**Background**

A rental firm lends equipment to hospital wards and to homes after knee surgery. It needs a knee continuous passive motion machine: a powered unit that lies on the bed and slowly bends and straightens one leg for the patient. Units change hands every few weeks. They are carried by one person, adjusted by people who have seen them once, and wiped down after every loan. It should be a middle-priced product.

**Goals**

- Move the knee from 0 to 100° of bend in one cycle, on either leg.
- Carry a leg of 20 kg.
- Fit hip-to-knee lengths of 350 to 410 mm, knee-to-ankle lengths of 360 to 410 mm, and girths up to 650 mm at the thigh and 410 mm at the calf.
- Complete a full sweep in 50 s or less at the fastest setting, with slower settings for the first days.
- Support the foot at an adjustable tilt, with at least 40° in all, and hold a push of 150 N at the ball of the foot.
- Let the patient stop it by hand at any moment, without relying on software.
- Stop by itself when the knee resists.
- Hold the leg still when stopped or without power, and let staff free the leg without power.

**Constraints**

- 500 machines a year.
- Mass up to 16 kg.
- On the bed, up to 340 mm wide and 1.35 m long at its longest setting.
- It stands on a soft mattress, which can't be counted on for support.
- 230 V mains, up to 60 W.
- Electrical safety to IEC 60601-1.
- Gaps of at least 25 mm between moving parts and the base, so that fingers aren't trapped.
- Surfaces withstand daily disinfectant wipes.

**Design reasoning**

**What a 20 kg leg asks near full extension**

The hard moment is the start of the bend. With the leg nearly straight, the knee stands only a little above the line from hip to ankle, so a small weight needs a large push. About 140 N of leg and frame hangs at the knee. For the longest leg in the brief, hip and ankle are 814 mm apart and the knee pivot is 50 mm above their line. The push is 140 × 814 / (4 × 50) = 570 N.

**Where to put the drive**

A motor at the knee would need 570 N × 0.05 m = 28.5 N m. Its gearbox would ride on the moving frame beside the leg, adding width and lifted mass. I put the drive in a long base instead. A carriage pushes the ankle along the bed, the hip end stays put, and the knee folds upward.

Straight links would reach dead centre at 0°. The thigh rods are therefore cranked, so that the hip pivot lies 79 mm below the line of the thigh tubes. Even drawn right out, the frame is then still about 13° short of dead centre at full extension.

The carriage travels 506 mm. With the hip set for 0°, the knee bends to at least 113° over the brief's leg lengths.

**Screw, motor and brake**

The ankle is 192 mm above the screw, and the guide bushes are 79 mm apart. At a friction of 0.1 the guides add 570 × 192 / 79 × 2 × 0.1 = 277 N, so the nut needs about 850 N. The drive is rated at 900 N.

A trapezoidal screw would hold the leg by itself. At 35 % efficiency, though, 900 N on a 4 mm lead takes 1.6 N m. A 12 × 4 ball screw at 90 % takes 0.64 N m, within the 0.9 N m of a 36 mm planetary gear motor. At 200 rpm it gives 13 mm/s.

The ball screw runs backwards under load, so the motor has a spring brake. It slips at 1.5 N m, which is about 2600 N at the nut. A 5 mm hexagon socket in the screw's hip end, behind a plug in the nose, lets staff wind the carriage against the brake.

The screw is held at the motor end in a double-row angular-contact bearing and floats at the hip end. The highest thrust comes with the carriage near the fixed end, so the compressed length is short.

**Getting the push out of a closed base**

Two uprights stand outside the cover. A flat steel tongue on each passes through a slot in the side wall and is bolted into the carriage. The slot is 11 mm high and the tongue 8 mm, which leaves 1.5 mm above and below. Strip brushes close the rest.

The tongue is 24 × 8 mm and takes the upright's lever in torsion. At the drive's 1500 N trip, 750 N × 176 mm = 132 N m gives about 320 MPa, so the stubs are 42CrMo4. The one M8 screw under each tongue holds that torque over half the 20 mm flat of the tongue's rounded underside, 132 / 0.010 = 13 kN, so its strength class and tightening torque are still to be set. The uprights themselves, 40 × 5 mm in S355, see 107 MPa beside the 20 mm square hole that takes the stub.

**A hip that can't lean on the mattress**

Two 12 mm rods slide out of the base and carry the hip. Fully out, the pivot is 333 mm from the sleeve's mouth. When the leg is lifted, about 150 N a side gives 50 N m, or 295 MPa in a solid 12 mm bar and about 325 MPa at one of its clamping dimples, which is too much for mild steel. The rods are quenched and tempered 42CrMo4.

Cross bars under the tray are screwed through it into the drive's end supports. The load therefore goes from steel to support, not through 1.5 mm of aluminium.

**The crank in the thigh rod**

At the 1500 N trip each side takes 750 N. Along a thigh that slopes at 23° this is about 820 N, up to 66 mm off the rod's bend: 54 N m. A 12 × 3 tube has a section modulus of 159 mm³, so the stress is 340 MPa, and about a fifth more on the inside of the bend. Solid S355 bar of that diameter would yield there. 42CrMo4 tube, hardened to 36 HRC after bending and welding, yields at about 900 MPa and keeps a factor of 2.1.

**Adjustment by strangers**

Hip, thigh and calf lengths are each set by two knobs. Each knob's cone point seats in a row of dimples at 10 mm pitch. Friction alone would depend on how hard the last user tightened it.

The footplate turns about the ankle and is clamped by two star knobs, 46 mm below the axis. A push of 150 N at 166 mm is 25 N m, or 271 N a side at the clamps. With a cork friction washer at 0.4, that needs 680 N of preload, about 0.8 N m on an M6 knob.

**Stopping without software**

The patient's latching button cuts the 24 V to the motor bridge and the brake. A two-output sensor on the far knee reads the true angle whatever the frame's lengths. Comparators stop the drive at −4.6° and 121°, ahead of the mechanical stops at −5° and 125°. At the lower end, though, 0.4° is only about 0.2 mm of carriage travel, under 20 ms at full speed. That trip must move toward 0°, by an amount to be worked out from the sensor's error and the drive's run-on.

Motor current limits the force: 1500 N up to 5° of bend, falling in steps to 200 N beyond 60°, and 350 N when straightening. The steps are needed because the same push gives more knee torque as the knee rises.

**Processes for 500 a year**

An injection tool for an 832 mm cover isn't justified at this volume. The cover is vacuum formed in 2.6 mm ABS with 3° of draft, then routed. Tray, sheet brackets and footplate are laser-cut aluminium, bent where needed. Carriage and end supports are milled from 6061. Frame parts are sawn, turned, milled or laser-cut steel, welded in jigs and chrome plated. Screw, motor, bearings, bushes, knobs, power supply and switches are bought.

**Leads, assembly and service**

Mains enters at the foot end, beside the supply and the main board. The knee sensor's lead runs down the far thigh tube, coils at the hip so that it can stretch, and plugs into the nose.

The drive is built as one unit and set on the tray, with the welded side frame below, and four screws from underneath join all three. Electronics follow, then the cover, uprights, leg frame and foot. For service, the carriage is driven or wound over two plugged holes in the tray. The tongue screws come out there. The leg frame, foot and cross member must also come off before the uprights slide out sideways and the cover lifts. The ankle pivots sit under pressed caps, so this is a workshop job.

**Check against the brief**

- Range: met, 0 to at least 113°, on either leg.
- 20 kg leg: to be tested. The sum gives 850 N of the 900 N rated, and it rests on an assumed friction of 0.1.
- Soft mattress: not met yet. When the leg is lifted, the hip rods see 325 MPa against a yield of about 900 MPa; the 1500 N trip can double that. In the 16 × 1.8 mm side tubes, 100 N m then gives about 390 MPa, over the 355 MPa of S355, so they need a stronger steel before the whole side frame is load tested.
- Leg sizes: met. Hip to knee 313 to 450 mm at the dimples, knee to ankle 330 to 450 mm; the wraps close on 720 and 460 mm.
- Sweep: met, 506 / 13 = 39 s. The slower settings are left to the software, to be tested.
- Foot: 54° of tilt, met; 150 N to be tested with worn washers.
- Hand stop: met.
- Stopping on resistance: to be tested. The hardware limit is coarse: 350 N when straightening, with the knee 0.37 m up, is still about 130 N m. Finer limits rest on software. Both force limits must come down to the torque that a healing knee may take at each bend, which has to be worked out: 200 N when bending is still up to 74 N m at that height, and 1500 N at 5° about 100 N m. Whether motor current can hold them is to be tested, as idling alone takes 0.15 A, worth about 150 N at the nut.
- Holding without power: met. Freeing the leg: met, but slow at 4 mm a turn.
- Mass: estimated at 12.2 kg, perhaps 14 kg with the solid steel discs; to be weighed.
- Width: met, 306 mm over the sensor cap and the opposite ankle grip.
- Length: met, 1.20 m with the stop plug.
- Power: not shown yet. The main board draws at most 2 A × 24 V = 48 W, so the 50 W supply must be at least 80 % efficient to keep to 60 W; its data sheet is to be checked.
- IEC 60601-1 and disinfectants: to be tested.
- 25 mm gaps: missed. The uprights run only 4 to 8 mm from the cover's sides, and the collars at their tongues as little as 1 mm. Between thigh brace and nose I estimate 22 to 28 mm when the hip rods are drawn out along with the thigh, and as little as 5 mm when they aren't. A rule in the instructions won't do: the uprights' lower ends must move out by up to 24 mm a side, with the stubs' bending and the deeper joggle to be worked out. The side tubes and hip knobs, which the uprights now pass by only 15 to 18 mm at the hip end, must be moved to leave 25 mm too. The thigh brace must rise by at least 20 mm, which makes its sling shallower; whether the knee then still lines up with its pivots is to be tested.
- Cost: not costed; whether 500 a year gives a middle price has to be worked out.

One more hazard: the sliding rods have no end stops, and come out when their knobs are undone. A leg in the frame could then drop, so all six need end stops, with room for them at the longest settings to be worked out.

The model that follows has none of these changes yet. The end stops, the finger gaps, the side tubes, the lower angle trip and both force limits must all be put right and tested before its release.

design.py (build123d, millimetres) builds the pieces and their assembly, and ends with product, the parts list, where each made piece names the folder of its shop programs. Its other words: bodies: what moves as one, the first standing still; joins: how the copies of a body hold; joints: a tree, each at 0 in the pose drawn; stops: copies that meet at the end of a range; loops: pins that close a linkage; couples: gears, screws, belts and cables; followers: pushed along until they touch; cables: drawn only; order: each copy with the way it comes from, and how far; show: about six seconds of the product at work; bends: pressed aside as the other moves; carries: the load of its use; yearly: how many are made in a year; spec: the ratings, loads, sizes and flows of such a product; drives: what moves each axis; tools: tool points with their payload; unit: two parts of one bought reducer or screw. Part 1 of 4:

FILE: design.py
"""Knee continuous passive motion machine: a ball screw in the base folds a telescopic leg frame."""

import math
from functools import cache

from build123d import *


def sin(angle):
    return math.sin(math.radians(angle))


def cos(angle):
    return math.cos(math.radians(angle))


def tan(angle):
    return math.tan(math.radians(angle))


LOW = (Align.CENTER, Align.CENTER, Align.MIN)
HIGH = (Align.CENTER, Align.CENTER, Align.MAX)
SIDES = (-1, 1)  # near, far
PITCH = {2: 0.4, 3: 0.5, 4: 0.7, 5: 0.8, 6: 1, 8: 1.25}  # ISO metric coarse
CLEAR = {3: 3.4, 4: 4.5, 5: 5.5, 6: 6.6, 8: 9}  # ISO 273 medium
CLINCH = {4: (5.4, 7.9)}  # shank and body of a self-clinching nut
STANDOFF_HOLE = 4.2  # of a self-clinching standoff M3
LEAD_IN = 0.5

# Cover
BASE_L = 832
BASE_W, BASE_CORNER, COVER_EDGE = 210, 18, 18
COVER_WALL = 2.6
DRAFT, COVER_ROUND = 3, 10
DECK, RAMP, RIDGE = (45, 82), (565, 108), (650, 163)  # where the top line turns
NOSE_Z, CONSOLE_SLOPE, CONSOLE_END, TAIL_Z = 75, 10, 800, 120
CREST = [((0, NOSE_Z), 0), (DECK, 150), (RAMP, 40), (RIDGE, 20), ((CONSOLE_END, RIDGE[1] - (CONSOLE_END - RIDGE[0]) * tan(CONSOLE_SLOPE)), 30), ((BASE_L, TAIL_Z), 0)]
PANEL_FROM, PANEL_L, PANEL_W, PANEL_R, PANEL_RISE, PANEL_SLOPE, PANEL_BLEND = 13, 492, 150, 9, 2, 30, 5  # the raised field on the deck
SLOT_FROM, SLOT_TO, SLOT_H = 44, 578, 11
COVER_SCREWS, COVER_SCREW_Z = [72 + 210 * k for k in range(4)], 27
COVER_HOLE = 5  # room for the cover to grow with warmth
LIP_L, LIP_W, LIP_T, LIP_GAP = 540, 11, 1, 0.2  # two strip brushes shut each slot
RIB_T, RIB_INSET, RIB_GAP = 4, 8, 1  # two ribs stiffen the deck, and land on the carriage before a slot can close on its stub
NOSE_SOCKET = (80, 45)  # y and z of the knee sensor's GX12 socket
WIND_HOLE = 10  # plugged, in the nose: a hexagon key reaches the screw's end through it

# Console, measured down its slope from the ridge
OVERLAY_FROM, OVERLAY_L, OVERLAY_W, OVERLAY_T, OVERLAY_R = 22, 118, 158, 0.3, 6
LCD_AT, LCD_VIEW, LCD_BOARD, LCD_HOLES, LCD_POST = 50, (22, 99), (44, 122), (37, 115), 10
PANE, PANE_T, PANE_R = (31, 108), 1.5, 4  # under the display's window, against spills
KEYS_AT, KEY_COUNT, KEY_PITCH, KEY_HOLE, KEY_POST, KEY_SWITCH = 108, 6, 18, 10, 8, 8.5
KEY_PLATE_T, POST_HOLE = 1, 6  # the key board hangs on a plate under the overlay, so the formed wall doesn't set its height
CONSOLE_SINK, KEY_D, KEY_RISE = 6.8, 16, KEY_SWITCH - KEY_POST + 0.4
KEY_BOARD, KEY_POSTS = (36, 124), [(x, y) for x in (-13, 13) for y in (-57, 0, 57)]
PLATE_POSTS = [*KEY_POSTS, (-27, 66)]  # the last takes the plate's earth wire
KEYS = [(0, (k - (KEY_COUNT - 1) / 2) * KEY_PITCH) for k in range(KEY_COUNT)]
LCD_POSTS = [(a * LCD_HOLES[0] / 2, b * LCD_HOLES[1] / 2) for a in SIDES for b in SIDES]
INLET_Y, SOCKET_Y, END_Z = 52, -50, 64  # IEC C14 inlet and GX12 socket in the end wall
INLET_CUT, INLET_SCREWS, SOCKET_HOLE = (27.5, 47.5), 40, 12.2

# Tray and what stands on it
SHEET, BEND_R = 2, 2
TRAY_Z, TRAY_T = 10, 1.5
FLOOR = TRAY_Z + TRAY_T
TRAY_FROM, TRAY_TO, TRAY_HALF, TRAY_CORNER, TRAY_INSET = 8, 824, 99, 10, 14
TRAY_SIDE = [(90 + DRAFT, BEND_R), 22]
TRAY_END = [(90, BEND_R), 16]
FEET = [(x, s * 80) for x in (40, 806) for s in SIDES]
EARTH = (795, 35)
ACCESS_HOLE = 16  # under each tongue screw, once the carriage is driven there or wound there by hand
BOARD_T, BOARD_R = 1.6, 2
BOARD_AT, BOARD, BOARD_HOLES, BOARD_POST = (728, -61), (134, 66), (124, 56), 10
BOARD_POSTS = [(a * BOARD_HOLES[0] / 2, b * BOARD_HOLES[1] / 2) for a in (-1, 0, 1) for b in SIDES]
MAIN_PLUGS = {"supply": (50, 24), "stop": (57, -6), "motor": (42, -25), "brake": (18, -25), "foot switch": (23, 26), "hip switch": (12, 26), "knee sensor": (-46, 25), "keys": (-22, -26)}
KEY_PLUGS = {"main": (11.5, -29), "display": (-12, -29)}
SUPPLY, SUPPLY_HOLES, SUPPLY_AT = (99, 82, 30), (74, 62), (720, 86, 61)
SUPPLY_ANGLE = [30, (90, BEND_R), 84]
SUPPLY_BOLTS = [(-30, 14), (30, 14)]
SUPPLY_WINDOW = (56, 48, 6)  # length, height and corner radius

# Drive, measured along the screw
INCLINE, SCREW_Z = 2, 44
SCREW_D, LEAD, JOURNAL, SHAFT_D, SHAFT_FLAT = 12, 4, 10, 8, 7  # rolled ball screw 12 x 4
HIP_FACE, MOTOR_FACE, SUPPORT_T = 24, 636, 16  # inner faces of the two supports
SUPPORT_HALF, SUPPORT_TOP, SUPPORT_HUB, SUPPORT_ARCH, SUPPORT_BOLT = 72, 16, 20, (52, -21), 60
SUPPORT_TAP, SWITCH_TAP, ROD_SINK, SUPPORT_R = 12, 8, 11.4, 7
BEARING_D, BEARING_W, FIXED_W = 30, 9, 14  # a 6200 at the hip end, where the screw floats, and a double-row angular-contact 3200 at the motor end
BEARING_IN, LIP_BORE = 3, 24  # each bearing lies this far behind its support's inner face
SHOULDER_D, SHOULDER_L, SHOULDER_BORE, LOCK_NUT_H = 15, 5, 10.1, 8  # the thrust collar and the lock nut clamp the 3200's inner ring
CIRCLIP_GROOVE, CIRCLIP_W = 31.4, 1.3  # DIN 472, 30 x 1.2
ROD_D, ROD_WALL, ROD_Y, ROD_SEAT, BUFFER_D, BUFFER_T = 20, 2, 56, 10, 30, 3
ROD_PLUG_D, ROD_PLUG_L, GLUE_GAP = 16.4, 16, 0.06
SCREW_FROM, THREAD_FROM, THREAD_TO, SHAFT_FROM, SCREW_TO = 12, 22, MOTOR_FACE + BEARING_IN - SHOULDER_L, 661, 672
WIND_KEY, WIND_KEY_L = 5, 6  # the socket for an ISO 2936 hexagon key in the screw's hip end
COUPLING_X, COUPLING_L, MOTOR_X = 662, 30, 702
MOTOR_D, MOTOR_BOSS, MOTOR_PCD, MOTOR_TAP, MOTOR_SHAFT = 36, 22, 28, 7, 20
GEARBOX_L, CAN_L, BRAKE_L, ENCODER_L = 33, 57, 20, 10
BELL_D, BELL_BORE, BELL_END, BELL_FLANGE, BELL_FLANGE_T, BELL_BOLTS = 42, 36, 5, 62, 5, 52  # the motor bracket
BELL_SPIGOT, BELL_TAP, BELL_KEY_HOLE = 4, 8.5, 6
SWITCH_X, SWITCH_Z, SWITCH_PITCH, SWITCH_SLOT = 16, -10, 9.5, (4.4, 2.4)  # each switch is set toward the carriage in its slots
SWITCH_PRESSED = 14.3  # its roller on the carriage's flank: free at 16.8, it trips at 14.8 and bears 14
SWITCH_ANGLE, SWITCH_BRACKET_W, SWITCH_BOLTS, SWITCH_BOLT_Z = [23, (90, BEND_R), 14], 24, 14, 13

# Carriage, measured from the uprights
CARRIAGE_X = 519
SLIDER_FROM, SLIDER_TO, SLIDER_W, CARRIAGE_H, WEB_X, WEB_W = -31, 69, 32, 32, 14, 28
EAR_W, EAR_Y, CARRIAGE_R = 36, 94, 8.5
WEB_WINDOW, WEB_WINDOW_R, WEB_WINDOW_Y = (18, 20), 7, 31
CAM_RISE, CAM_ANGLE = 3, 30  # a ramp at each slider's end presses an end switch from the side, 2 mm before the buffers
TONGUE_Z, TONGUE_W, TONGUE_T, TONGUE_R, TONGUE_TIP, TONGUE_SCREW_Y = 16, 24, 8, 2, 74, 83
CHANNEL_W, CHANNEL_R = TONGUE_W + 0.1, 6
BUSH_D, BUSH_L, CARRIAGE_TAP = 23, 20, 12
NUT_D, NUT_L, NUT_FLANGE, NUT_FLATS, NUT_FLANGE_T, NUT_PCD = 24, 40, 40, 30, 10, 32  # flanged ball nut 12 x 4
NUT_BOLTS = [(NUT_PCD / 2 * cos(a), NUT_PCD / 2 * sin(a)) for a in (45, 90, 135, 225, 270, 315)]
SWITCH_Y = SLIDER_W / 2 + SWITCH_PRESSED - ROD_Y
SWITCH_SCREWS = [(SWITCH_Y + s * SWITCH_BOLTS / 2, SWITCH_Z + SWITCH_BOLT_Z) for s in SIDES]
TRAVEL = (HIP_FACE + BUFFER_T - SLIDER_FROM - CARRIAGE_X, MOTOR_FACE - BUFFER_T - SLIDER_TO - CARRIAGE_X)

# Uprights
UPRIGHT_L, UPRIGHT_W, UPRIGHT_T, UPRIGHT_Y, UPRIGHT_HEAD = 176, 40, 5, 108, 26
JOGGLE, JOGGLE_AT, JOGGLE_ANGLE = 16, 90, 45
UPPER_Y = UPRIGHT_Y - JOGGLE
CROSS_Z, CROSS_D = 79, 10
CROSS_TAP = 13
BOSS_D, BOSS_T, BOSS_DISH = 28, 5, (18, 1)
COLLAR_T, SQUARE, SQUARE_R, SQUARE_TIGHT, STUB_TAP = 3.5, 20, 2.5, 0.05, 7.5
CLAMP_R = 46
GRIP_R, GRIP_ANGLE = 20, -40
STEM_D, STEM_NECK, STEM_L, GRIP_HEAD_D, GRIP_HEAD_T = 12, 9, 17, 22, 7
GRIP_BORE, GRIP_POCKET, GRIP_SINK = 5.3, 9, 5

# Leg frame
CALF_L, CALF_Y, CALF_RISE = 400, 106, 20
THIGH_Y, KNEE_ANGLE, THIGH_BEND, THIGH_BEND_R = 124, 36, 246, 24
BAR_D, TUBE_D = 12, 16
BAR_WALL, THIGH_WALL, TUBE_WALL = 2, 3, 1.5  # of the calf rods, the cranked thigh rods and the tubes that they slide in
SLEEVE_D, SLEEVE_L, SLEEVE_KNOB, SOCKET_L, SLIDE_PLAY = 20, 52, 40, 6, 0.2
THIGH_MOUTH, CALF_MOUTH = 214, 176  # from the knee
THIGH_ROD_END, CALF_ROD_END = 26, 274  # from the knee
THIGH_RANGE, CALF_RANGE, REACH_RANGE = (-5, 140), (-70, 50), (-20, 240)
# Each clamp stud's cone seats in one of a row of dimples. It stands over one when the sleeve's mouth halves another.
DIMPLE_D, DIMPLE_PILOT, DIMPLE_DEPTH, DIMPLE_PITCH = 4, 2, 1.3, 10
WELD_NUT_D, WELD_NUT_H, WELD_NUT_SINK = 10, 7, 2
BRACE_R, BRACE_AT, THIGH_BRACE, CALF_BRACE = 10, 13, 47, 34
THIGH_BRACE_W, THIGH_BRACE_T, CALF_BRACE_W, CALF_BRACE_T = 12, 5, 20, 4
OUTER_D, OUTER_T, INNER_D, INNER_T, DISC_ROUND, THRUST_T = 50, 20, 54, 13, 4, 1.5
OUTER_FLAT, INNER_FLAT = 22.5, 25
FERRULE_D, FERRULE_L = 20, 14  # the blend from the calf rod into its disc
THIGH_SOCKET, FERRULE_T, FERRULE_PIN, FERRULE_IN = 2, 11, 6, 5
INNER_RECESS, INNER_RECESS_H = 46, 2.5
PIN_D, PIN_BUSH, KNEE_PIN_L, ANKLE_PIN_L, PIN_HEAD, PIN_PLAY = 8, 10, 10, 20, 5.5, 0.2
KNEE_RANGE, KNEE_STOP_R, KNEE_STOP_D, KNEE_GROOVE, KNEE_GROOVE_H = (-5, 125), 19, 6, 7, 3.5
KNEE_STOP_L, KNEE_STOP_OUT = 14, 4.5
ANKLE_D, ANKLE_T = 55, 8
ANKLE_HUB = 2 * CALF_RISE - TUBE_D
CAP_D, CAP_H, CAP_DISH = 30, 3, (8, 0.5)
CAP_SEAT, CAP_TIGHT, CAP_IN, CAP_WALL, CAP_TOP = 26, 0.07, 4, 2, 1.5
SENSOR_D, SENSOR_GAP, SENSOR_H, SENSOR_COVER_D, SENSOR_COVER_H = 42, 2, 8, 45, 21
SENSOR_IN, SENSOR_BORE, SENSOR_ROOM, SENSOR_FLOOR = 10, 14, 27, 3
POT_HOLE, POT_TAB, POT_TAB_D, POT_FLAT, LEAD_HOLE = 7.2, 7.8, 3, 4.5, 5
MOUNT_BOLTS = [(s * 10, 0) for s in SIDES]
SENSOR_R, SENSOR_ANGLES, SENSOR_SWING = 17, (45, 225), 30  # the sensor is turned to its zero in its plate's slots, with the knee at its stop
SENSOR_BOLTS = [(SENSOR_R * cos(a), SENSOR_R * sin(a)) for a in SENSOR_ANGLES]

# Side frame and hip. Both bars are screwed through the tray into the supports' legs, so the hip's load passes from steel to support
SIDE_D, HIP_ROD_D = 16, 12
SIDE_WALL, SIDE_TO, HIP_ROD_L = 1.8, 730, 350
SIDE_Z = TRAY_Z + SIDE_D / 2
SIDE_SLEEVE_X, SIDE_SLEEVE_D, SIDE_SLEEVE_L, SIDE_KNOB = 6, 20, 40, 10
CROSS_BAR_W, CROSS_BAR_T, REAR_BAR_T = 20, 5, 4
CROSS_BAR_BOSS, CROSS_BAR_BLEND = 26, 20  # the front bar swells round its holes
CROSS_BAR_L = 2 * (THIGH_Y - math.sqrt(SIDE_SLEEVE_D**2 - SIDE_D**2) / 2)  # it is welded between the sleeves' flanks, above and below
REAR_BAR_L = 2 * THIGH_Y + 6  # it is welded under the side tubes
HIP_RISE = 14  # of the pivot over the hip rods
FORK_L, FORK_W, FORK_H, FORK_GAP, FORK_ROOT, FORK_SOCKET, FORK_BLEND = 28, 20, 20, 12.4, 13, 10, 7
EYE_D, EYE_W, EYE_FLAT = 22, 12, 9
HIP_STRAP_W, HIP_STRAP_T = 20, 3

# Foot, measured from the ankle
FOOT_TILT, FOOT_RANGE = 11, (-42, 12)
HEEL_T, HEEL_R, HEEL_Y, HEEL_BACK = 3, 3, 88.5, 93
HEEL_TOP, HEEL_BOTTOM, HEEL_FRONT, HEEL_SECTOR = 47, -28, -38, 58
HEEL_SLOT, NECK_HOLE, BOLT_NECK = 7, 6.7, 6.3  # for the square neck of DIN 603 M6, 6.48 at most
SPACER_W, FRICTION_T = 24, 0.5
HEEL_PIVOT, HEEL_PIVOT_HEAD, HEEL_PIVOT_T, SPANNER_PINS, SPANNER_HOLE = 12, 24, 4, 18, 3
SOLE_FROM, SOLE_TO, SOLE_W, SOLE_T, TOE_R, SOLE_HEEL_R = -28, 232, 97, 4, 42, 15
SOLE_SINK = 9  # for ISO 10642 M4
SOLE_SCREWS = [(x, s * 28) for x in (-12, 32) for s in SIDES]
FOAM_T, FOAM_INSET, SKIN_T, PAD_ROUND = 18, 4.5, 1.5, 7

# Soft goods
HIDE, TAPE = 2, 2
SEAM_W, SEAM_H, SEAM_EDGE = 0.8, 0.3, 5
WRAP_TAPE, TAB_TAPE, INSTEP_TAPE = 50, 38, 25
REST_SPAN, REST_T, REST_WING, REST_SINK = (-30, 8), 3, 14, 6.8  # a trough on the thigh brace, which comes no nearer to the cover than the brace does
REST_L, REST_SCREWS = REST_SPAN[1] - REST_SPAN[0], [(0, s * 8) for s in SIDES]
CALF_SLING, CALF_LOOPS, CALF_WRAP, CALF_WRAP_H = (81, 304), ((103, 148), (245, 291)), (140, 258), 84
THIGH_SLING, THIGH_LOOP, THIGH_WRAP, THIGH_WRAP_H = (-255, -36), (-113, -71), (-204, -114), 123
TOE_STRAP, INSTEP_AT, INSTEP_ANGLE, INSTEP_W, INSTEP_H, STRAP_R = (122, 166), (-42, 110), 133, 32, 168, 46

# Frames
DRIVE = Location((0, 0, SCREW_Z), (0, -INCLINE, 0))
CARRIAGE = DRIVE * Pos(CARRIAGE_X, 0, 0)
BOSS = CARRIAGE * Pos(0, 0, TONGUE_Z)
ANKLE = BOSS * Pos(0, 0, UPRIGHT_L)
CALF = Pos(ANKLE.position + Vector(-CALF_L, 0, CALF_RISE))
THIGH = CALF * Rot(0, -KNEE_ANGLE, 0)
BEND = (THIGH * Pos(-THIGH_BEND, 0, 0)).position
HIP = Pos(BEND.X, 0, SIDE_Z + HIP_RISE)
FOOT = Pos(ANKLE.position) * Rot(0, FOOT_TILT, 0)
SOLE = FOOT * Pos(HEEL_BACK, 0, 0) * Rot(0, -90, 0)
CONSOLE = Location((RIDGE[0], 0, RIDGE[1]), (0, CONSOLE_SLOPE, 0))
END_WALL = Plane((BASE_L - (END_Z - COVER_EDGE) * tan(DRAFT), 0, END_Z), x_dir=(0, 1, 0), z_dir=(cos(DRAFT), 0, sin(DRAFT))).location
NOSE_WALL, WIND = (Plane(((z - COVER_EDGE) * tan(DRAFT), y, z), x_dir=(0, -1, 0), z_dir=(-cos(DRAFT), 0, sin(DRAFT))).location for y, z in (NOSE_SOCKET, (0, SCREW_Z)))
DECK_PLANE = Plane((DECK[0], 0, DECK[1]), x_dir=(RAMP[0] - DECK[0], 0, RAMP[1] - DECK[1]), z_dir=(DECK[1] - RAMP[1], 0, RAMP[0] - DECK[0]))
HIP_SUPPORT, MOTOR_SUPPORT = DRIVE * Pos(HIP_FACE, 0, 0), DRIVE * Pos(MOTOR_FACE, 0, 0) * Rot(0, 0, 180)
BELL = DRIVE * Pos(MOTOR_FACE + SUPPORT_T, 0, 0) * Rot(0, 90, 0)
MOTOR = DRIVE * Pos(MOTOR_X, 0, 0) * Rot(0, -90, 0)
SUPPLY_BRACKET = Pos(SUPPLY_AT[0], SUPPLY_AT[1] - BEND_R - SUPPLY_ANGLE[0], FLOOR)
MAIN_BOARD = Pos(*BOARD_AT, TRAY_Z + BOARD_POST)


def out(frame, side, y, x=0, z=0):
    """A place y from the middle on that side of a frame, its Z pointing outward."""
    return frame * Pos(x, side * y, z) * Rot(-90 * side, 0, 0)


def on_wall(side, x, z=COVER_SCREW_Z):
    """A place on the cover's side wall, its Z pointing outward."""
    return Pos(x, side * (BASE_W / 2 - (z - COVER_EDGE) * tan(DRAFT)), z) * Rot(-(90 - DRAFT) * side, 0, 0)


def support_foot(support):
    """Where the middle of a support stands on the tray."""
    middle = (support * Pos(-SUPPORT_T / 2, 0, 0)).position
    return Pos(middle.X + (middle.Z - FLOOR) * tan(INCLINE), 0, FLOOR)


def turned(points):
    """The solid of an (r, z) outline about Z."""
    return Solid.revolve(Face(Wire.make_polygon([(r, 0, z) for r, z in points])), 360, Axis.Z)


def drilled(d, depth):
    """The room of a blind hole down from z = 0, with the drill's point."""
    return turned([(0, 0), (d / 2, 0), (d / 2, -depth), (0, -depth - 0.3 * d)])


def tapped(d, depth):
    """The room of a blind tapped hole down from z = 0, drilled three pitches deeper."""
    core, deep = (d - PITCH[d]) / 2, depth + 3 * PITCH[d]
    return turned([(0, 0), (d / 2, 0), (d / 2, -depth), (core, -depth), (core, -deep), (0, -deep - 0.6 * core)])


def rims(shape, d, z=None):
    """The circular edges of diameter d, at height z if one is given."""
    return shape.edges().filter_by(GeomType.CIRCLE).filter_by(lambda e: abs(2 * e.radius - d) < 0.005 and (z is None or abs(e.arc_center.Z - z) < 0.005))


def walk(steps, t, lift=0, first=0):
    """Follows a folded strip's underside, or the line lift above it, from the origin along +x.
    A step is a straight length, or a bend (angle, inner radius) that folds up if positive. Gives the edges from step first on, the end and its heading."""
    at, heading, edges = Vector(0, lift), 0, []
    for k, step in enumerate(steps):
        if isinstance(step, tuple):
            angle, radius = step
            radius = radius + t - lift if angle > 0 else -radius - lift
            centre = at + Vector(-sin(heading), cos(heading)) * radius
            middle, end = (centre + Vector(sin(heading + a), -cos(heading + a)) * radius for a in (angle / 2, angle))
            heading += angle
        else:
            middle, end = None, at + Vector(cos(heading), sin(heading)) * step
        if k >= first:
            edges.append(Edge.make_line(at, end) if middle is None else Edge.make_three_point_arc(at, middle, end))
        at = end
    return edges, at, heading


def folded(steps, t, x0, x1, side=1, lifts=None, first=0):
    """A strip t thick from x0 to x1, which starts on z = 0 at y = 0 and runs toward that side.
    With lifts, it is the layer between these two heights over the strip's underside, from its step first on."""
    (under, a, _), (over, b, _) = (walk(steps, t, lift, first) for lift in lifts or (0, t))
    section = Face(Wire([*under, Edge.make_line(a, b), *over, Edge.make_line(over[0] @ 0, under[0] @ 0)]))
    return Solid.extrude(Plane((x0, 0, 0), x_dir=(0, side, 0), z_dir=(side, 0, 0)) * section, (x1 - x0, 0, 0))


# Base


def cover_body(inset, below=0):
    """The cover's shape, inset from its outside, and carried on below its edge."""
    shrink = inset / cos(DRAFT) - below * tan(DRAFT)
    (x0, z0), (x1, z1) = CREST[0][0], CREST[-1][0]
    line = [(2 * x0 - CREST[1][0][0], 2 * z0 - CREST[1][0][1]), *(p for p, _ in CREST[1:-1]), (2 * x1 - CREST[-2][0][0], 2 * z1 - CREST[-2][0][1])]
    flare = 1 / tan(PANEL_SLOPE) - inset * tan(PANEL_SLOPE / 2)
    with BuildPart() as body:
        with BuildSketch(Plane.XY.offset(COVER_EDGE - below)):
            with Locations((BASE_L / 2, 0)):
                RectangleRounded(BASE_L - 2 * shrink, BASE_W - 2 * shrink, BASE_CORNER - shrink)
        extrude(amount=RIDGE[1] + below, taper=DRAFT)
        with BuildSketch(Plane.XZ) as crest:
            Polygon((line[0][0], -RIDGE[1]), (line[-1][0], -RIDGE[1]), *line[::-1], align=None)
            for corner, radius in CREST[1:-1]:
                fillet(crest.vertices().sort_by_distance(corner)[0], radius)
            if inset:
                offset(amount=-inset)
        extrude(amount=BASE_W, both=True, mode=Mode.INTERSECT)
        top = body.faces().filter_by(lambda f: f.normal_at().Z > 0.5)
        fillet([e for f in top for e in f.edges() if abs(e.position_at(0.5).Y) > 1 or not 2 * BASE_CORNER < e.center().X < BASE_L - BASE_CORNER], COVER_ROUND - inset)
        with BuildSketch(DECK_PLANE.offset(-inset - 1)):
            with Locations((PANEL_FROM + PANEL_L / 2, 0)):
                RectangleRounded(PANEL_L + 2 * flare, PANEL_W + 2 * flare, PANEL_R + flare)
        extrude(amount=PANEL_RISE + 1, taper=90 - PANEL_SLOPE)
        field, surround = body.faces().filter_by(DECK_PLANE).filter_by(lambda f: f.area > PANEL_L).sort_by(Axis(DECK_PLANE.origin, -DECK_PLANE.z_dir))
        root = surround.inner_wires()[0].edges()
        fillet(field.edges(), PANEL_BLEND + COVER_WALL - inset)
        fillet(root, PANEL_BLEND + inset)
    return body.part


def cover_slot(side):
    """The carriage's slot on that side, square to the other wall, on which the cover lies while it is routed."""
    ends = [(DRIVE * Pos(x, 0, TONGUE_Z)).position for x in (SLOT_FROM + SLOT_H / 2, SLOT_TO - SLOT_H / 2)]
    ends = [(on_wall(side, end.X, end.Z) * Pos(0, 0, -COVER_WALL / 2)).position for end in ends]
    plane = Plane(ends[0], x_dir=(1, 0, 0), z_dir=(0, side * cos(DRAFT), -sin(DRAFT)))
    far = plane.to_local_coords(ends[1])
    return plane * SlotArc(Edge.make_line((0, 0), (far.X, far.Y)), SLOT_H)


def display_window():
    return CONSOLE * Pos(LCD_AT, 0) * RectangleRounded(LCD_VIEW[0] + 2, LCD_VIEW[1] + 2, 3)


def inlet_cut_out():
    return END_WALL * Pos(INLET_Y, 0) * RectangleRounded(*INLET_CUT, 2)


def make_cover():
    openings = [*map(cover_slot, SIDES), display_window(), inlet_cut_out()]
    with BuildPart() as cover:
        add(cover_body(0))
        add(cover_body(COVER_WALL, 5), mode=Mode.SUBTRACT)
        for opening in openings:
            extrude(opening, amount=2 * COVER_WALL, both=True, mode=Mode.SUBTRACT)
        with Locations(*[on_wall(s, x) for s in SIDES for x in COVER_SCREWS]):
            Cylinder(COVER_HOLE / 2, 4 * COVER_WALL, mode=Mode.SUBTRACT)
        with BuildSketch(Plane(CONSOLE)):
            with Locations(*[(KEYS_AT + x, y) for x, y in KEYS]):
                Circle(KEY_HOLE / 2)
            with Locations(*[(KEYS_AT + x, y) for x, y in PLATE_POSTS]):
                Circle(POST_HOLE / 2)
        extrude(amount=2 * COVER_WALL, both=True, mode=Mode.SUBTRACT)
        with Locations(*[CONSOLE * Pos(x, y) for x, y in CONSOLE_POSTS]):
            CounterSinkHole(CLEAR[3] / 2, CONSOLE_SINK / 2, 2 * COVER_WALL, 90)  # for ISO 10642 M3
        with BuildSketch(Plane(END_WALL)):
            with Locations((INLET_Y, 0)):
                with GridLocations(INLET_SCREWS, 0, 2, 1):
                    Circle(CLEAR[3] / 2)
            with Locations((SOCKET_Y, 0)):
                Circle(SOCKET_HOLE / 2)
        extrude(amount=2 * COVER_WALL, both=True, mode=Mode.SUBTRACT)
        with Locations(NOSE_WALL):
            Cylinder(SOCKET_HOLE / 2, 4 * COVER_WALL, mode=Mode.SUBTRACT)
        with Locations(WIND):
            Cylinder(WIND_HOLE / 2, 4 * COVER_WALL, mode=Mode.SUBTRACT)
    return cover.part


CONSOLE_POSTS = [(LCD_AT + x, y) for x, y in LCD_POSTS]


def make_deck_rib():
    """It stands on the carriage's line, and its top lies along the raised field."""
    field = DRIVE.inverse() * DECK_PLANE.offset(PANEL_RISE - COVER_WALL).location
    a, b = ((field * Pos(x, 0)).position for x in (PANEL_FROM + RIB_INSET, PANEL_FROM + PANEL_L - RIB_INSET))
    with BuildPart() as rib:
        with BuildSketch():
            Polygon((a.X, CARRIAGE_H / 2 + RIB_GAP), (b.X, CARRIAGE_H / 2 + RIB_GAP), (b.X, b.Z), (a.X, a.Z), align=None)
        extrude(amount=RIB_T)
    return rib.part


def overlay_outline():
    with BuildSketch() as outline:
        RectangleRounded(OVERLAY_L, OVERLAY_W, OVERLAY_R, align=(Align.MIN, Align.CENTER))
        with Locations((LCD_AT - OVERLAY_FROM, 0)):
            RectangleRounded(*LCD_VIEW, 2, mode=Mode.SUBTRACT)
    return outline.sketch


def embossed_keys(lift):
    """The raised keys, on a face lift above the overlay's underside."""
    r = KEY_D / 2 + lift * tan(15)
    return [Pos(KEYS_AT - OVERLAY_FROM + x, y, lift) * turned([(0, 0), (r, 0), (r - KEY_RISE / tan(30), KEY_RISE), (0, KEY_RISE)]) for x, y in KEYS]


def make_overlay():
    with BuildPart() as overlay:
        extrude(overlay_outline(), amount=OVERLAY_T, dir=(0, 0, 1))
        add(embossed_keys(OVERLAY_T))
        add(embossed_keys(0), mode=Mode.SUBTRACT)
    return overlay.part


def make_key_plate():
    outline = overlay_outline()
    with BuildPart() as plate:
        extrude(outline, amount=KEY_PLATE_T, dir=(0, 0, 1))
        with Locations((KEYS_AT - OVERLAY_FROM, 0)):
            with Locations(*KEYS):
                Hole(KEY_HOLE / 2)
            with Locations(*PLATE_POSTS):
                Hole(STANDOFF_HOLE / 2)
    return plate.part


def make_display_pane():
    with BuildPart() as pane:
        with BuildSketch():
            RectangleRounded(*PANE, PANE_R)
        extrude(amount=PANE_T)
    return pane.part


ACCESS = [((CARRIAGE_X - (TRAY_Z - SCREW_Z) * sin(INCLINE)) / cos(INCLINE), s * TONGUE_SCREW_Y) for s in SIDES]
TRAY_HOLES = {
    ACCESS_HOLE: ACCESS,
    CLINCH[4][0]: [*FEET, EARTH],
    CLEAR[5]: [(support_foot(end).position.X, s * SUPPORT_BOLT) for end in (HIP_SUPPORT, MOTOR_SUPPORT) for s in SIDES],
    CLEAR[4]: [(SUPPLY_AT[0] + x, SUPPLY_BRACKET.position.Y + y) for x, y in SUPPLY_BOLTS],
    STANDOFF_HOLE: [(BOARD_AT[0] + x, BOARD_AT[1] + y) for x, y in BOARD_POSTS],
}


def make_tray():
    with BuildPart() as tray:
        with BuildSketch():
            with Locations(((TRAY_FROM + TRAY_TO) / 2, 0)):
                RectangleRounded(TRAY_TO - TRAY_FROM, 2 * TRAY_HALF, TRAY_CORNER)
            for d, places in TRAY_HOLES.items():
                with Locations(*places):
                    Circle(d / 2, mode=Mode.SUBTRACT)
        extrude(amount=TRAY_T)
        for s in SIDES:
            with Locations((0, s * TRAY_HALF)):
                add(folded(TRAY_SIDE, TRAY_T, TRAY_FROM + TRAY_INSET, TRAY_TO - TRAY_INSET, s))
        with Locations(Location((TRAY_FROM, 0, 0), (0, 0, 90)), Location((TRAY_TO, 0, 0), (0, 0, -90))):
            add(folded(TRAY_END, TRAY_T, TRAY_INSET - TRAY_HALF, TRAY_HALF - TRAY_INSET))
        with Locations(*[Pos(0, 0, -TRAY_Z) * on_wall(s, x) for s in SIDES for x in COVER_SCREWS]):
            Cylinder(CLINCH[4][0] / 2, 4 * COVER_WALL, align=HIGH, mode=Mode.SUBTRACT)
    return tray.part


def make_supply_bracket():
    with BuildPart() as bracket:
        add(folded(SUPPLY_ANGLE, SHEET, -SUPPLY[0] / 2, SUPPLY[0] / 2))
        with Locations(*SUPPLY_BOLTS):
            Cylinder(CLINCH[4][0] / 2, SHEET, align=LOW, mode=Mode.SUBTRACT)
        with BuildSketch(Plane.XZ):
            with Locations((0, SUPPLY_AT[2] - FLOOR)):
                RectangleRounded(*SUPPLY_WINDOW)
                with GridLocations(*SUPPLY_HOLES, 2, 2):
                    Circle(CLEAR[3] / 2)
        extrude(amount=-2 * SUPPLY_ANGLE[0], mode=Mode.SUBTRACT)
    return bracket.part


def make_board(size, posts):
    with BuildPart() as board:
        with BuildSketch():
            RectangleRounded(*size, BOARD_R)
            with Locations(*posts):
                Circle(1.6, mode=Mode.SUBTRACT)
        extrude(amount=BOARD_T)
    return board.part


def make_main_board():
    return make_board(BOARD, BOARD_POSTS)


def make_key_board():
    return make_board(KEY_BOARD, KEY_POSTS)


# Drive


SPIGOT_D = BELL_BORE - 0.04


def support_outline(depth):
    """A support seen along the screw, its legs reaching depth below it."""
    with BuildSketch() as outline:
        with Locations((0, SUPPORT_TOP)):
            Rectangle(2 * SUPPORT_HALF, SUPPORT_TOP + depth, align=(Align.CENTER, Align.MAX))
        Circle(SUPPORT_HUB)
        with Locations((0, SUPPORT_ARCH[1])):
            Rectangle(2 * SUPPORT_ARCH[0], depth, align=(Align.CENTER, Align.MAX), mode=Mode.SUBTRACT)
        fillet(outline.vertices().filter_by(lambda v: v.Y > 1 - depth), SUPPORT_R)
    return outline.sketch


def make_support(place, spigot=0):
    """With a spigot, it carries the motor bracket, and its bearing goes in from the inner face, so that the leg's thrust bears on the solid lip."""
    foot = place.inverse() * support_foot(place)  # the legs are cut to the screw's incline
    seat_from, seat_l, groove = (0, BEARING_IN + FIXED_W, BEARING_IN - CIRCLIP_W) if spigot else (BEARING_IN, SUPPORT_T, BEARING_IN + BEARING_W)
    with BuildPart() as support:
        extrude(Plane.YZ * support_outline(1 - foot.position.Z), amount=SUPPORT_T, dir=(-1, 0, 0))
        split(bisect_by=Plane(foot))
        if spigot:
            with Locations(Location((-SUPPORT_T, 0, 0), (0, -90, 0))):
                Cylinder(SPIGOT_D / 2, spigot, align=LOW)
                with GridLocations(0, BELL_BOLTS, 1, 2):
                    add(tapped(4, BELL_TAP), mode=Mode.SUBTRACT)
            chamfer(rims(support, SPIGOT_D).group_by(Axis.X)[0], LEAD_IN)
        with Locations(Rot(0, 90, 0)):
            Hole(LIP_BORE / 2)
            with Locations((0, 0, -seat_from)):
                Cylinder(BEARING_D / 2, seat_l, align=HIGH, mode=Mode.SUBTRACT)
            with Locations((0, 0, -groove)):
                Cylinder(CIRCLIP_GROOVE / 2, CIRCLIP_W, align=HIGH, mode=Mode.SUBTRACT)
            with GridLocations(0, 2 * ROD_Y, 1, 2):
                Cylinder(ROD_D / 2, ROD_SEAT, align=HIGH, mode=Mode.SUBTRACT)
            with Locations(*[(-z, y) for y, z in SWITCH_SCREWS]):
                add(tapped(3, SWITCH_TAP), mode=Mode.SUBTRACT)
        chamfer([*rims(support, ROD_D).group_by(Axis.X)[-1], *rims(support, BEARING_D).group_by(Axis.X)[-1 if spigot else 0]], LEAD_IN)
        with Locations(*[Location((-SUPPORT_T, s * ROD_Y, 0), (0, -90, 0)) for s in SIDES]):
            CounterSinkHole(CLEAR[5] / 2, ROD_SINK / 2, SUPPORT_T, 90)  # for ISO 10642 M5
        with Locations(*[foot * Location((0, s * SUPPORT_BOLT, 0), (180, 0, 0)) for s in SIDES]):
            add(tapped(5, SUPPORT_TAP), mode=Mode.SUBTRACT)
    return support.part


def make_hip_support():
    return make_support(HIP_SUPPORT)


def make_motor_support():
    return make_support(MOTOR_SUPPORT, BELL_SPIGOT)


def switch_slots():
    with BuildSketch() as slots:
        with Locations(*[(0, SWITCH_BACK - SWITCH_X + s * SWITCH_PITCH / 2) for s in SIDES]):
            SlotOverall(*SWITCH_SLOT)
    return slots.sketch


def make_switch_bracket():
    slots = switch_slots()
    with BuildPart() as bracket:
        add(folded(SWITCH_ANGLE, SHEET, -SWITCH_BRACKET_W / 2, SWITCH_BRACKET_W / 2))
        extrude(slots, amount=SHEET, dir=(0, 0, 1), mode=Mode.SUBTRACT)
        with BuildSketch(Plane.XZ):
            with Locations(*[(s * SWITCH_BOLTS / 2, SWITCH_BOLT_Z) for s in SIDES]):
                Circle(CLEAR[3] / 2)
        extrude(amount=-SWITCH_BACK, mode=Mode.SUBTRACT)
    return bracket.part


SWITCH_BACK = SWITCH_ANGLE[0] + BEND_R + SHEET
BELL_L = MOTOR_X - MOTOR_FACE - SUPPORT_T
BELL_KEY = COUPLING_X + COUPLING_L - 5 - MOTOR_FACE - SUPPORT_T  # over the coupling's second set screw
MOTOR_BOLTS = [(MOTOR_PCD / 2 * cos(a), MOTOR_PCD / 2 * sin(a)) for a in range(45, 360, 90)]


def make_motor_bracket():
    """A bell round the coupling, which centres the motor's boss on the support's spigot."""
    with BuildPart() as bracket:
        Cylinder(BELL_FLANGE / 2, BELL_FLANGE_T, align=LOW)
        Cylinder(BELL_D / 2, BELL_L, align=LOW)
        with Locations(Rot(180, 0, 0)):
            CounterBoreHole(MOTOR_BOSS / 2, BELL_BORE / 2, BELL_L - BELL_END)
        chamfer([*rims(bracket, BELL_FLANGE), *rims(bracket, BELL_D, BELL_L), *rims(bracket, BELL_BORE, 0), *rims(bracket, MOTOR_BOSS, BELL_L)], LEAD_IN)
        with GridLocations(0, BELL_BOLTS, 1, 2):
            Hole(CLEAR[4] / 2)
        with Locations(*MOTOR_BOLTS):
            Hole(CLEAR[3] / 2)
        with Locations(Location((0, 0, BELL_KEY), (0, -90, 0))):
            Cylinder(BELL_KEY_HOLE / 2, BELL_D, align=LOW, mode=Mode.SUBTRACT)
    return bracket.part


SCREW_THREAD = (THREAD_FROM - SCREW_FROM, THREAD_TO - SCREW_FROM)
SCREW_SHAFT = (SHAFT_FROM - SCREW_FROM, SCREW_TO - SCREW_FROM)
RELIEF_D = 8.4  # under the M10 x 1 thread
LOCK_THREAD = SCREW_THREAD[1] + SHOULDER_L + FIXED_W
LOCK_RELIEF = (LOCK_THREAD - 2, LOCK_THREAD)


def make_lead_screw():
    with BuildPart() as screw:
        Cylinder(JOURNAL / 2, SCREW_SHAFT[0], align=LOW)  # bearing seats, and M10 x 1 for the lock nut
        with Locations((0, 0, SCREW_THREAD[0])):
            Cylinder(SCREW_D / 2, SCREW_THREAD[1] - SCREW_THREAD[0], align=LOW)
        Cylinder(SHAFT_D / 2, SCREW_SHAFT[1], align=LOW)
        chamfer(rims(screw, SCREW_D, SCREW_THREAD[0]), 0.3)  # the other shoulder is left sharp for the thrust collar
        chamfer([*rims(screw, JOURNAL, 0), *rims(screw, JOURNAL, SCREW_SHAFT[0]), *rims(screw, SHAFT_D, SCREW_SHAFT[1])], 0.7)
        add(turned([(RELIEF_D / 2, LOCK_RELIEF[0]), (JOURNAL, LOCK_RELIEF[0]), (JOURNAL, LOCK_RELIEF[1]), (RELIEF_D / 2, LOCK_RELIEF[1])]), mode=Mode.SUBTRACT)
        with Locations((SHAFT_FLAT, 0, SCREW_SHAFT[0] + 1)):
            Box(SHAFT_D, SHAFT_D, SCREW_SHAFT[1], align=LOW, mode=Mode.SUBTRACT)
        add(hexagon(WIND_KEY, 0, WIND_KEY_L), mode=Mode.SUBTRACT)
    return screw.part


def make_thrust_collar():
    """It spreads the thrust from the ball thread's narrow shoulder over the 3200's inner ring, which wants an abutment of 14.4."""
    with BuildPart() as collar:
        Cylinder(SHOULDER_D / 2, SHOULDER_L, align=LOW)
        chamfer(collar.edges().filter_by(GeomType.CIRCLE), 0.3)
        Hole(SHOULDER_BORE / 2)
    return collar.part


def make_lead_nut():
    with BuildPart() as nut:
        Cylinder(NUT_FLANGE / 2, NUT_FLANGE_T, align=LOW)
        Cylinder(NUT_D / 2 - 0.01, NUT_L - NUT_FLANGE_T, align=HIGH)
        chamfer([*rims(nut, NUT_FLANGE), *rims(nut, NUT_D - 0.02, NUT_FLANGE_T - NUT_L)], LEAD_IN)
        Box(NUT_FLATS, NUT_FLANGE + 2, 2 * NUT_L, mode=Mode.INTERSECT)
        Hole(SCREW_D / 2)
        with Locations(*NUT_BOLTS):
            Hole(CLEAR[4] / 2)
    return nut.part


GUIDE_L = MOTOR_FACE - HIP_FACE + 2 * ROD_SEAT


def make_guide_rod():
    with BuildPart() as rod:
        Cylinder(ROD_D / 2, GUIDE_L, align=LOW)
        chamfer(rod.edges().filter_by(GeomType.CIRCLE), LEAD_IN)
        with Locations(Pos(0, 0, GUIDE_L), Rot(180, 0, 0)):
            CounterBoreHole(ROD_D / 2 - ROD_WALL, ROD_PLUG_D / 2, ROD_PLUG_L)
    return rod.part


def make_rod_plug():
    with BuildPart() as plug:
        Cylinder((ROD_PLUG_D - GLUE_GAP) / 2, ROD_PLUG_L, align=LOW)
        chamfer(plug.edges().filter_by(GeomType.CIRCLE), LEAD_IN)
        Hole(2.5)  # tapped M5
    return plug.part


@cache
def carriage_outline():
    flank, ramp = ROD_Y - SLIDER_W / 2, CAM_RISE / tan(CAM_ANGLE)
    with BuildSketch() as outline:
        Polygon((SLIDER_FROM + ramp, flank), (SLIDER_TO - ramp, flank), (SLIDER_TO, flank + CAM_RISE), (SLIDER_TO, flank + SLIDER_W), (SLIDER_FROM, flank + SLIDER_W), (SLIDER_FROM, flank + CAM_RISE), align=None)
        with Locations((0, (EAR_Y + ROD_Y) / 2)):
            Rectangle(EAR_W, EAR_Y - ROD_Y)
        mirror(about=Plane.XZ)
        with Locations((WEB_X, 0)):
            Rectangle(WEB_W, 2 * ROD_Y)
        fillet(outline.vertices().filter_by(lambda v: SLIDER_FROM + ramp + 1 < v.X < SLIDER_TO - ramp - 1 and abs(v.Y) < EAR_Y - 1), CARRIAGE_R)
    return outline.sketch


CHANNEL_FROM, CHANNEL_FLOOR = TONGUE_TIP - CHANNEL_R, TONGUE_Z - TONGUE_T / 2


def web_window(side, inset=0):
    return Pos(WEB_X, side * WEB_WINDOW_Y) * RectangleRounded(*[size - 2 * inset for size in WEB_WINDOW], WEB_WINDOW_R - inset)


def make_carriage():
    outline, windows = carriage_outline(), [web_window(s) for s in SIDES]
    with BuildPart() as carriage:
        extrude(outline, amount=CARRIAGE_H / 2, both=True)
        for window in windows:
            extrude(window, amount=CARRIAGE_H, both=True, mode=Mode.SUBTRACT)
        with Locations(Location((WEB_X + WEB_W / 2, 0, 0), (0, 90, 0))):
            Hole(NUT_D / 2)
            with Locations(*NUT_BOLTS):
                add(tapped(4, CARRIAGE_TAP), mode=Mode.SUBTRACT)
            with GridLocations(0, 2 * ROD_Y, 1, 2):
                Hole(BUSH_D / 2)
        chamfer([*rims(carriage, BUSH_D), *rims(carriage, NUT_D).group_by(Axis.X)[-1]], LEAD_IN)
        with BuildSketch(Plane.XY.offset(CHANNEL_FLOOR)):
            with GridLocations(0, 2 * EAR_Y, 1, 2):
                RectangleRounded(CHANNEL_W, 2 * (EAR_Y - CHANNEL_FROM), CHANNEL_R)
        extrude(amount=TONGUE_T, mode=Mode.SUBTRACT)
        with GridLocations(0, 2 * TONGUE_SCREW_Y, 1, 2):
            Hole(CLEAR[8] / 2)
    return carriage.part


# Uprights

JOGGLE_R = UPRIGHT_T
JOGGLE_STEPS = [JOGGLE_AT, (JOGGLE_ANGLE, JOGGLE_R), (JOGGLE - (2 * JOGGLE_R + UPRIGHT_T) * (1 - cos(JOGGLE_ANGLE))) / sin(JOGGLE_ANGLE), (-JOGGLE_ANGLE, JOGGLE_R)]


def upright_outline(length, spare=0):
    """An upright seen from the side, with length from its boss to the ankle, and metal to spare in the stub's square."""
    with BuildSketch() as outline:
        Circle(UPRIGHT_W / 2)
        Rectangle(UPRIGHT_W, length, align=(Align.CENTER, Align.MIN))
        RectangleRounded(SQUARE - 2 * spare, SQUARE - 2 * spare, SQUARE_R - spare, mode=Mode.SUBTRACT)
        with Locations((0, length)):
            Circle(UPRIGHT_HEAD)
    return outline.sketch


UPRIGHT_HOLES = [(CLEAR[5], CROSS_Z), (CLEAR[6], UPRIGHT_L - CLAMP_R), (6.1, UPRIGHT_L)]


def make_upright():
    with BuildPart() as upright:
        with Locations((0, -UPRIGHT_W)):
            add(folded([UPRIGHT_W + JOGGLE_AT, *JOGGLE_STEPS[1:], UPRIGHT_L], UPRIGHT_T, -UPRIGHT_W, UPRIGHT_W))
        extrude(upright_outline(UPRIGHT_L), amount=2 * JOGGLE, both=True, mode=Mode.INTERSECT)
        for d, y in UPRIGHT_HOLES:
            with Locations((0, y)):
                Hole(d / 2)
    return upright.part


STUB_TIP, SQUARE_L = TONGUE_TIP - UPRIGHT_Y, UPRIGHT_T - 0.2


def stub_tongue():
    return RectangleRounded(TONGUE_W, TONGUE_T, TONGUE_R)


def stub_square():
    return RectangleRounded(SQUARE + SQUARE_TIGHT, SQUARE + SQUARE_TIGHT, SQUARE_R)


def make_stub():
    """Its square is pressed into an upright, which the boss washer clamps to its collar. Its tongue passes through the cover's slot, and is bolted down on the carriage."""
    tongue, square = stub_tongue(), stub_square()
    with BuildPart() as stub:
        Cylinder(BOSS_D / 2, COLLAR_T, align=HIGH)
        extrude(tongue, amount=STUB_TIP)
        extrude(square, amount=SQUARE_L)
        chamfer([*stub.faces().sort_by(Axis.Z)[0].edges(), *stub.faces().sort_by(Axis.Z)[-1].edges()], LEAD_IN)
        with Locations((0, 0, SQUARE_L)):
            add(tapped(5, STUB_TAP), mode=Mode.SUBTRACT)
        with Locations(Location((0, 0, TONGUE_SCREW_Y - UPRIGHT_Y), (90, 0, 0))):
            Hole(4)  # tapped M8
    return stub.part

def make_boss_washer():
    with BuildPart() as washer:
        Cylinder(BOSS_D / 2, BOSS_T, align=LOW)
        chamfer(rims(washer, BOSS_D, BOSS_T), 1)
        with Locations((0, 0, BOSS_T)):
            CounterBoreHole(CLEAR[5] / 2, BOSS_DISH[0] / 2, BOSS_DISH[1])
    return washer.part


def make_cross_member():
    with BuildPart() as rod:
        Cylinder(CROSS_D / 2, 2 * UPRIGHT_Y, align=LOW)
        chamfer(rod.edges().filter_by(GeomType.CIRCLE), LEAD_IN)
        with Locations(Pos(0, 0, 2 * UPRIGHT_Y), Rot(180, 0, 0)):
            add(tapped(5, CROSS_TAP), mode=Mode.SUBTRACT)
    return rod.part


# Side frame and hip


def make_tube(d, wall, length):
    with BuildPart() as tube:
        Cylinder(d / 2, length, align=LOW)
        Hole(d / 2 - wall)
    return tube.part


def make_rod(d, length):
    with BuildPart() as rod:
        Cylinder(d / 2, length, align=LOW)
        chamfer(rod.edges().filter_by(GeomType.CIRCLE), LEAD_IN)
    return rod.part


def make_clamp_sleeve(d, length, rod, tube, knob):
    """Its mouth lies on z = 0, and the seat of the knob's weld nut faces +X."""
    with BuildPart() as sleeve:
        Cylinder(d / 2, length, align=LOW)
        with Locations((0, 0, length)):
            CounterBoreHole((rod + SLIDE_PLAY) / 2, tube / 2 + 0.05, SOCKET_L)
        chamfer([*rims(sleeve, d), *rims(sleeve, rod + SLIDE_PLAY, 0), *rims(sleeve, tube + 0.1, length)], LEAD_IN)
        with Locations(Location((d / 2, 0, knob), (0, 90, 0))):
            CounterBoreHole(CLEAR[5] / 2, WELD_NUT_D / 2 + 0.05, WELD_NUT_SINK, d / 2)
    return sleeve.part


def settings(low, high, knob):
    """A dimple for each setting, and those that then show at the sleeve's mouth."""
    return range(math.ceil(low / DIMPLE_PITCH) * DIMPLE_PITCH - knob, high + 1, DIMPLE_PITCH)


def dimple(depth):
    """The room of a countersunk pilot hole down from z = 0."""
    r, pilot = DIMPLE_D / 2, DIMPLE_PILOT / 2
    return turned([(0, 1), (r + 1, 1), (pilot, pilot - r), (pilot, -depth), (0, -depth - 0.6 * pilot)])


SIDE_FROM = SIDE_SLEEVE_X + SIDE_SLEEVE_L - SOCKET_L


def make_side_tube():
    return make_tube(SIDE_D, SIDE_WALL, SIDE_TO - SIDE_FROM)


def make_side_sleeve():
    return make_clamp_sleeve(SIDE_SLEEVE_D, SIDE_SLEEVE_L, HIP_ROD_D, SIDE_D, SIDE_KNOB)


def make_bar(length, t, boss=0):
    """It ties the side tubes together under the tray, on a support's two screws."""
    with BuildPart() as bar:
        with BuildSketch() as outline:
            RectangleRounded(CROSS_BAR_W, length, 2)
            if boss:
                with GridLocations(0, 2 * SUPPORT_BOLT, 1, 2):
                    Circle(boss / 2)
                fillet(outline.vertices().filter_by(lambda v: 1 < abs(abs(v.Y) - SUPPORT_BOLT) < boss / 2), CROSS_BAR_BLEND)
            with GridLocations(0, 2 * SUPPORT_BOLT, 1, 2):
                Circle(CLEAR[5] / 2, mode=Mode.SUBTRACT)
        extrude(amount=t)
    return bar.part


def make_cross_bar():
    return make_bar(CROSS_BAR_L, CROSS_BAR_T, CROSS_BAR_BOSS)


def make_rear_bar():
    return make_bar(REAR_BAR_L, REAR_BAR_T)


HIP_ROD_FROM = HIP.position.X + FORK_L - FORK_SOCKET
HIP_DIMPLES = [Location((HIP_ROD_D / 2, 0, SIDE_SLEEVE_X + SIDE_KNOB - HIP_ROD_FROM + reach), (0, 90, 0)) for reach in settings(*REACH_RANGE, SIDE_KNOB)]


def make_hip_rod():
    with BuildPart() as rod:
        add(make_rod(HIP_ROD_D, HIP_ROD_L))
        with Locations(*HIP_DIMPLES):
            add(dimple(DIMPLE_DEPTH), mode=Mode.SUBTRACT)
    return rod.part


FORK_BORE = PIN_D - 0.02  # grips the ISO 2338 pin


def fork_outline():
    """A fork seen from the side, about its pivot. Its front falls at 45 degrees to the block that takes the rod."""
    r = FORK_H / 2
    top, bottom = r - HIP_RISE, -r - HIP_RISE
    throat = (r / cos(45) - top, top)
    with BuildSketch() as outline:
        with BuildLine():
            Polyline((-r, 0), (-r, bottom), (FORK_L, bottom), (FORK_L, top), throat, (r * cos(45), r * sin(45)))
            CenterArc((0, 0), r, 45, 135)
        make_face()
        fillet(outline.vertices().sort_by_distance(throat)[0], FORK_BLEND)
        fillet(outline.vertices().filter_by(lambda v: v.X > FORK_L - 1 or v.Y < bottom + 1), 2)
    return outline.sketch


def make_hip_fork():
    outline = fork_outline()
    with BuildPart() as fork:
        extrude(outline, amount=FORK_W / 2, both=True)
        Hole(FORK_BORE / 2)
        chamfer(rims(fork, FORK_BORE), 0.3)
        with Locations((FORK_ROOT, 0, 0)):
            Box(FORK_L, 4 * FORK_H, FORK_GAP, align=(Align.MAX, Align.CENTER, Align.CENTER), mode=Mode.SUBTRACT)
        with Locations(Location((FORK_L, -HIP_RISE, 0), (0, 90, 0))):
            add(drilled(HIP_ROD_D + 0.1, FORK_SOCKET), mode=Mode.SUBTRACT)
    return fork.part


def make_hip_eye():
    with BuildPart() as eye:
        Cylinder(EYE_D / 2, EYE_W)
        Hole(PIN_BUSH / 2)
        chamfer(eye.edges().filter_by(GeomType.CIRCLE), 0.3)
        split(bisect_by=Plane.YZ.offset(EYE_FLAT), keep=Keep.BOTTOM)
    return eye.part


def make_hip_strap():
    """It ties the forks together, flat above the mattress under the thigh."""
    with BuildPart() as strap:
        with BuildSketch():
            Rectangle(HIP_STRAP_W, 2 * THIGH_Y - FORK_W)
        extrude(amount=HIP_STRAP_T)
    return strap.part


# Leg frame

THIGH_DROP = BEND.Z - HIP.position.Z - EYE_FLAT
THIGH_REACH = THIGH_BEND - THIGH_ROD_END
THIGH_TUBE_TO, CALF_ROD_FROM = OUTER_FLAT - THIGH_SOCKET, INNER_FLAT + FERRULE_L
THIGH_TUBE_L = THIGH_MOUTH - SLEEVE_L + SOCKET_L - THIGH_TUBE_TO
CALF_TUBE_FROM = CALF_MOUTH + SLEEVE_L - SOCKET_L
KNEE_Y = CALF_Y + INNER_T / 2  # the inner disc's running face
KNEE_FLOOR = KNEE_PIN_L - THRUST_T - 1 - PIN_PLAY  # from the outer disc's running face to the bush's flange
KNEE_MID, KNEE_SWING = sum(KNEE_RANGE) / 2, (KNEE_RANGE[1] - KNEE_RANGE[0]) / 2
KNEE_ARC = KNEE_SWING - math.degrees((KNEE_GROOVE - KNEE_STOP_D) / 2 / KNEE_STOP_R)
HUB_Y = UPPER_Y + UPRIGHT_T + 1
HUB_L = CALF_Y + TUBE_D / 2 - HUB_Y
ANKLE_FLOOR = ANKLE_PIN_L - 2 - PIN_PLAY
THIGH_DIMPLES = [Location((0, 0, THIGH_DROP), (0, 90 - KNEE_ANGLE, 0)) * Location((BAR_D / 2, 0, THIGH_BEND - THIGH_MOUTH + SLEEVE_KNOB + longer), (0, 90, 0)) for longer in settings(*THIGH_RANGE, SLEEVE_KNOB)]
CALF_DIMPLES = [Location((BAR_D / 2, 0, CALF_MOUTH + SLEEVE_KNOB - CALF_ROD_FROM + longer), (0, 90, 0)) for longer in settings(*CALF_RANGE, SLEEVE_KNOB)]


def make_thigh_rod():
    with BuildPart() as rod:
        with BuildLine(Plane.XZ):
            FilletPolyline((0, 0), (0, THIGH_DROP), (THIGH_REACH * cos(KNEE_ANGLE), THIGH_DROP + THIGH_REACH * sin(KNEE_ANGLE)), radius=THIGH_BEND_R)
        with BuildSketch(Plane.XY.rotated((0, 0, 90))):
            Circle(BAR_D / 2)
            Circle(BAR_D / 2 - THIGH_WALL, mode=Mode.SUBTRACT)
        sweep()
        with Locations(*THIGH_DIMPLES):
            add(dimple(DIMPLE_DEPTH), mode=Mode.SUBTRACT)
    return rod.part


def make_thigh_tube():
    return make_tube(TUBE_D, TUBE_WALL, THIGH_TUBE_L)


def make_calf_tube():
    return make_tube(TUBE_D, TUBE_WALL, CALF_L - CALF_TUBE_FROM)


def make_calf_rod():
    with BuildPart() as rod:
        add(make_tube(BAR_D, BAR_WALL, CALF_ROD_END - CALF_ROD_FROM))
        with Locations(*CALF_DIMPLES):
            add(dimple(BAR_WALL + 1), mode=Mode.SUBTRACT)
    return rod.part


def make_frame_sleeve():
    return make_clamp_sleeve(SLEEVE_D, SLEEVE_L, BAR_D, TUBE_D, SLEEVE_KNOB)


def brace_steps(y, depth, t):
    return [y - t / 2 - BRACE_R, (90, BRACE_R), depth - SLEEVE_D / 2 - BRACE_R - t]


def make_brace(y, depth, wide, t, screws=()):
    with BuildPart() as brace:
        for s in SIDES:
            add(folded(brace_steps(y, depth, t), t, -wide / 2, wide / 2, s))
        for place in screws:
            with Locations(place):
                Hole(1.5)  # tapped M3
    return brace.part


def make_thigh_brace():
    return make_brace(THIGH_Y, THIGH_BRACE, THIGH_BRACE_W, THIGH_BRACE_T, REST_SCREWS)


def make_calf_brace():
    return make_brace(CALF_Y, CALF_BRACE, CALF_BRACE_W, CALF_BRACE_T)


def knee_groove():
    return SlotArc(Edge.make_circle(KNEE_STOP_R, start_angle=-KNEE_ARC, end_angle=KNEE_ARC), KNEE_GROOVE)


def make_outer_knee_disc():
    groove = knee_groove()
    with BuildPart() as disc:
        Cylinder(OUTER_D / 2, OUTER_T, align=LOW)
        fillet(rims(disc, OUTER_D, OUTER_T), DISC_ROUND)
        with Locations((0, 0, OUTER_T)):
            CounterBoreHole(PIN_BUSH / 2, CAP_SEAT / 2, OUTER_T - KNEE_FLOOR)
        chamfer([*rims(disc, OUTER_D, 0), *rims(disc, CAP_SEAT, OUTER_T), *rims(disc, PIN_BUSH, KNEE_FLOOR)], LEAD_IN)
        extrude(groove, amount=KNEE_GROOVE_H, dir=(0, 0, 1), mode=Mode.SUBTRACT)
        split(bisect_by=Plane.YZ.offset(-OUTER_FLAT))
        with Locations(Location((-OUTER_FLAT, 0, THIGH_Y - KNEE_Y - THRUST_T), (0, -90, 0))):
            Hole(TUBE_D / 2 + 0.05, THIGH_SOCKET)
        with Locations(*MOUNT_BOLTS):
            Hole(1.5)  # tapped M3
    return disc.part


KNEE_STOPS = [(KNEE_STOP_R * cos(KNEE_MID), s * KNEE_STOP_R * sin(KNEE_MID)) for s in SIDES]  # one for each hand


def make_inner_knee_disc():
    with BuildPart() as disc:
        Cylinder(INNER_D / 2, INNER_T, align=HIGH)
        fillet(rims(disc, INNER_D, -INNER_T), 1.5)
        chamfer(rims(disc, INNER_D, 0), LEAD_IN)
        with Locations((0, 0, -INNER_T)):
            Cylinder(INNER_RECESS / 2, INNER_RECESS_H, align=LOW, mode=Mode.SUBTRACT)
        chamfer(rims(disc, INNER_RECESS, -INNER_T), LEAD_IN)
        Hole(3)  # tapped M6
        with Locations(*KNEE_STOPS):
            Hole(KNEE_STOP_D / 2 - 0.01)
        split(bisect_by=Plane.YZ.offset(INNER_FLAT), keep=Keep.BOTTOM)
        with Locations(Location((INNER_FLAT, 0, -INNER_T / 2), (0, 90, 0))):
            add(drilled(FERRULE_PIN, FERRULE_IN + 0.5), mode=Mode.SUBTRACT)
    return disc.part
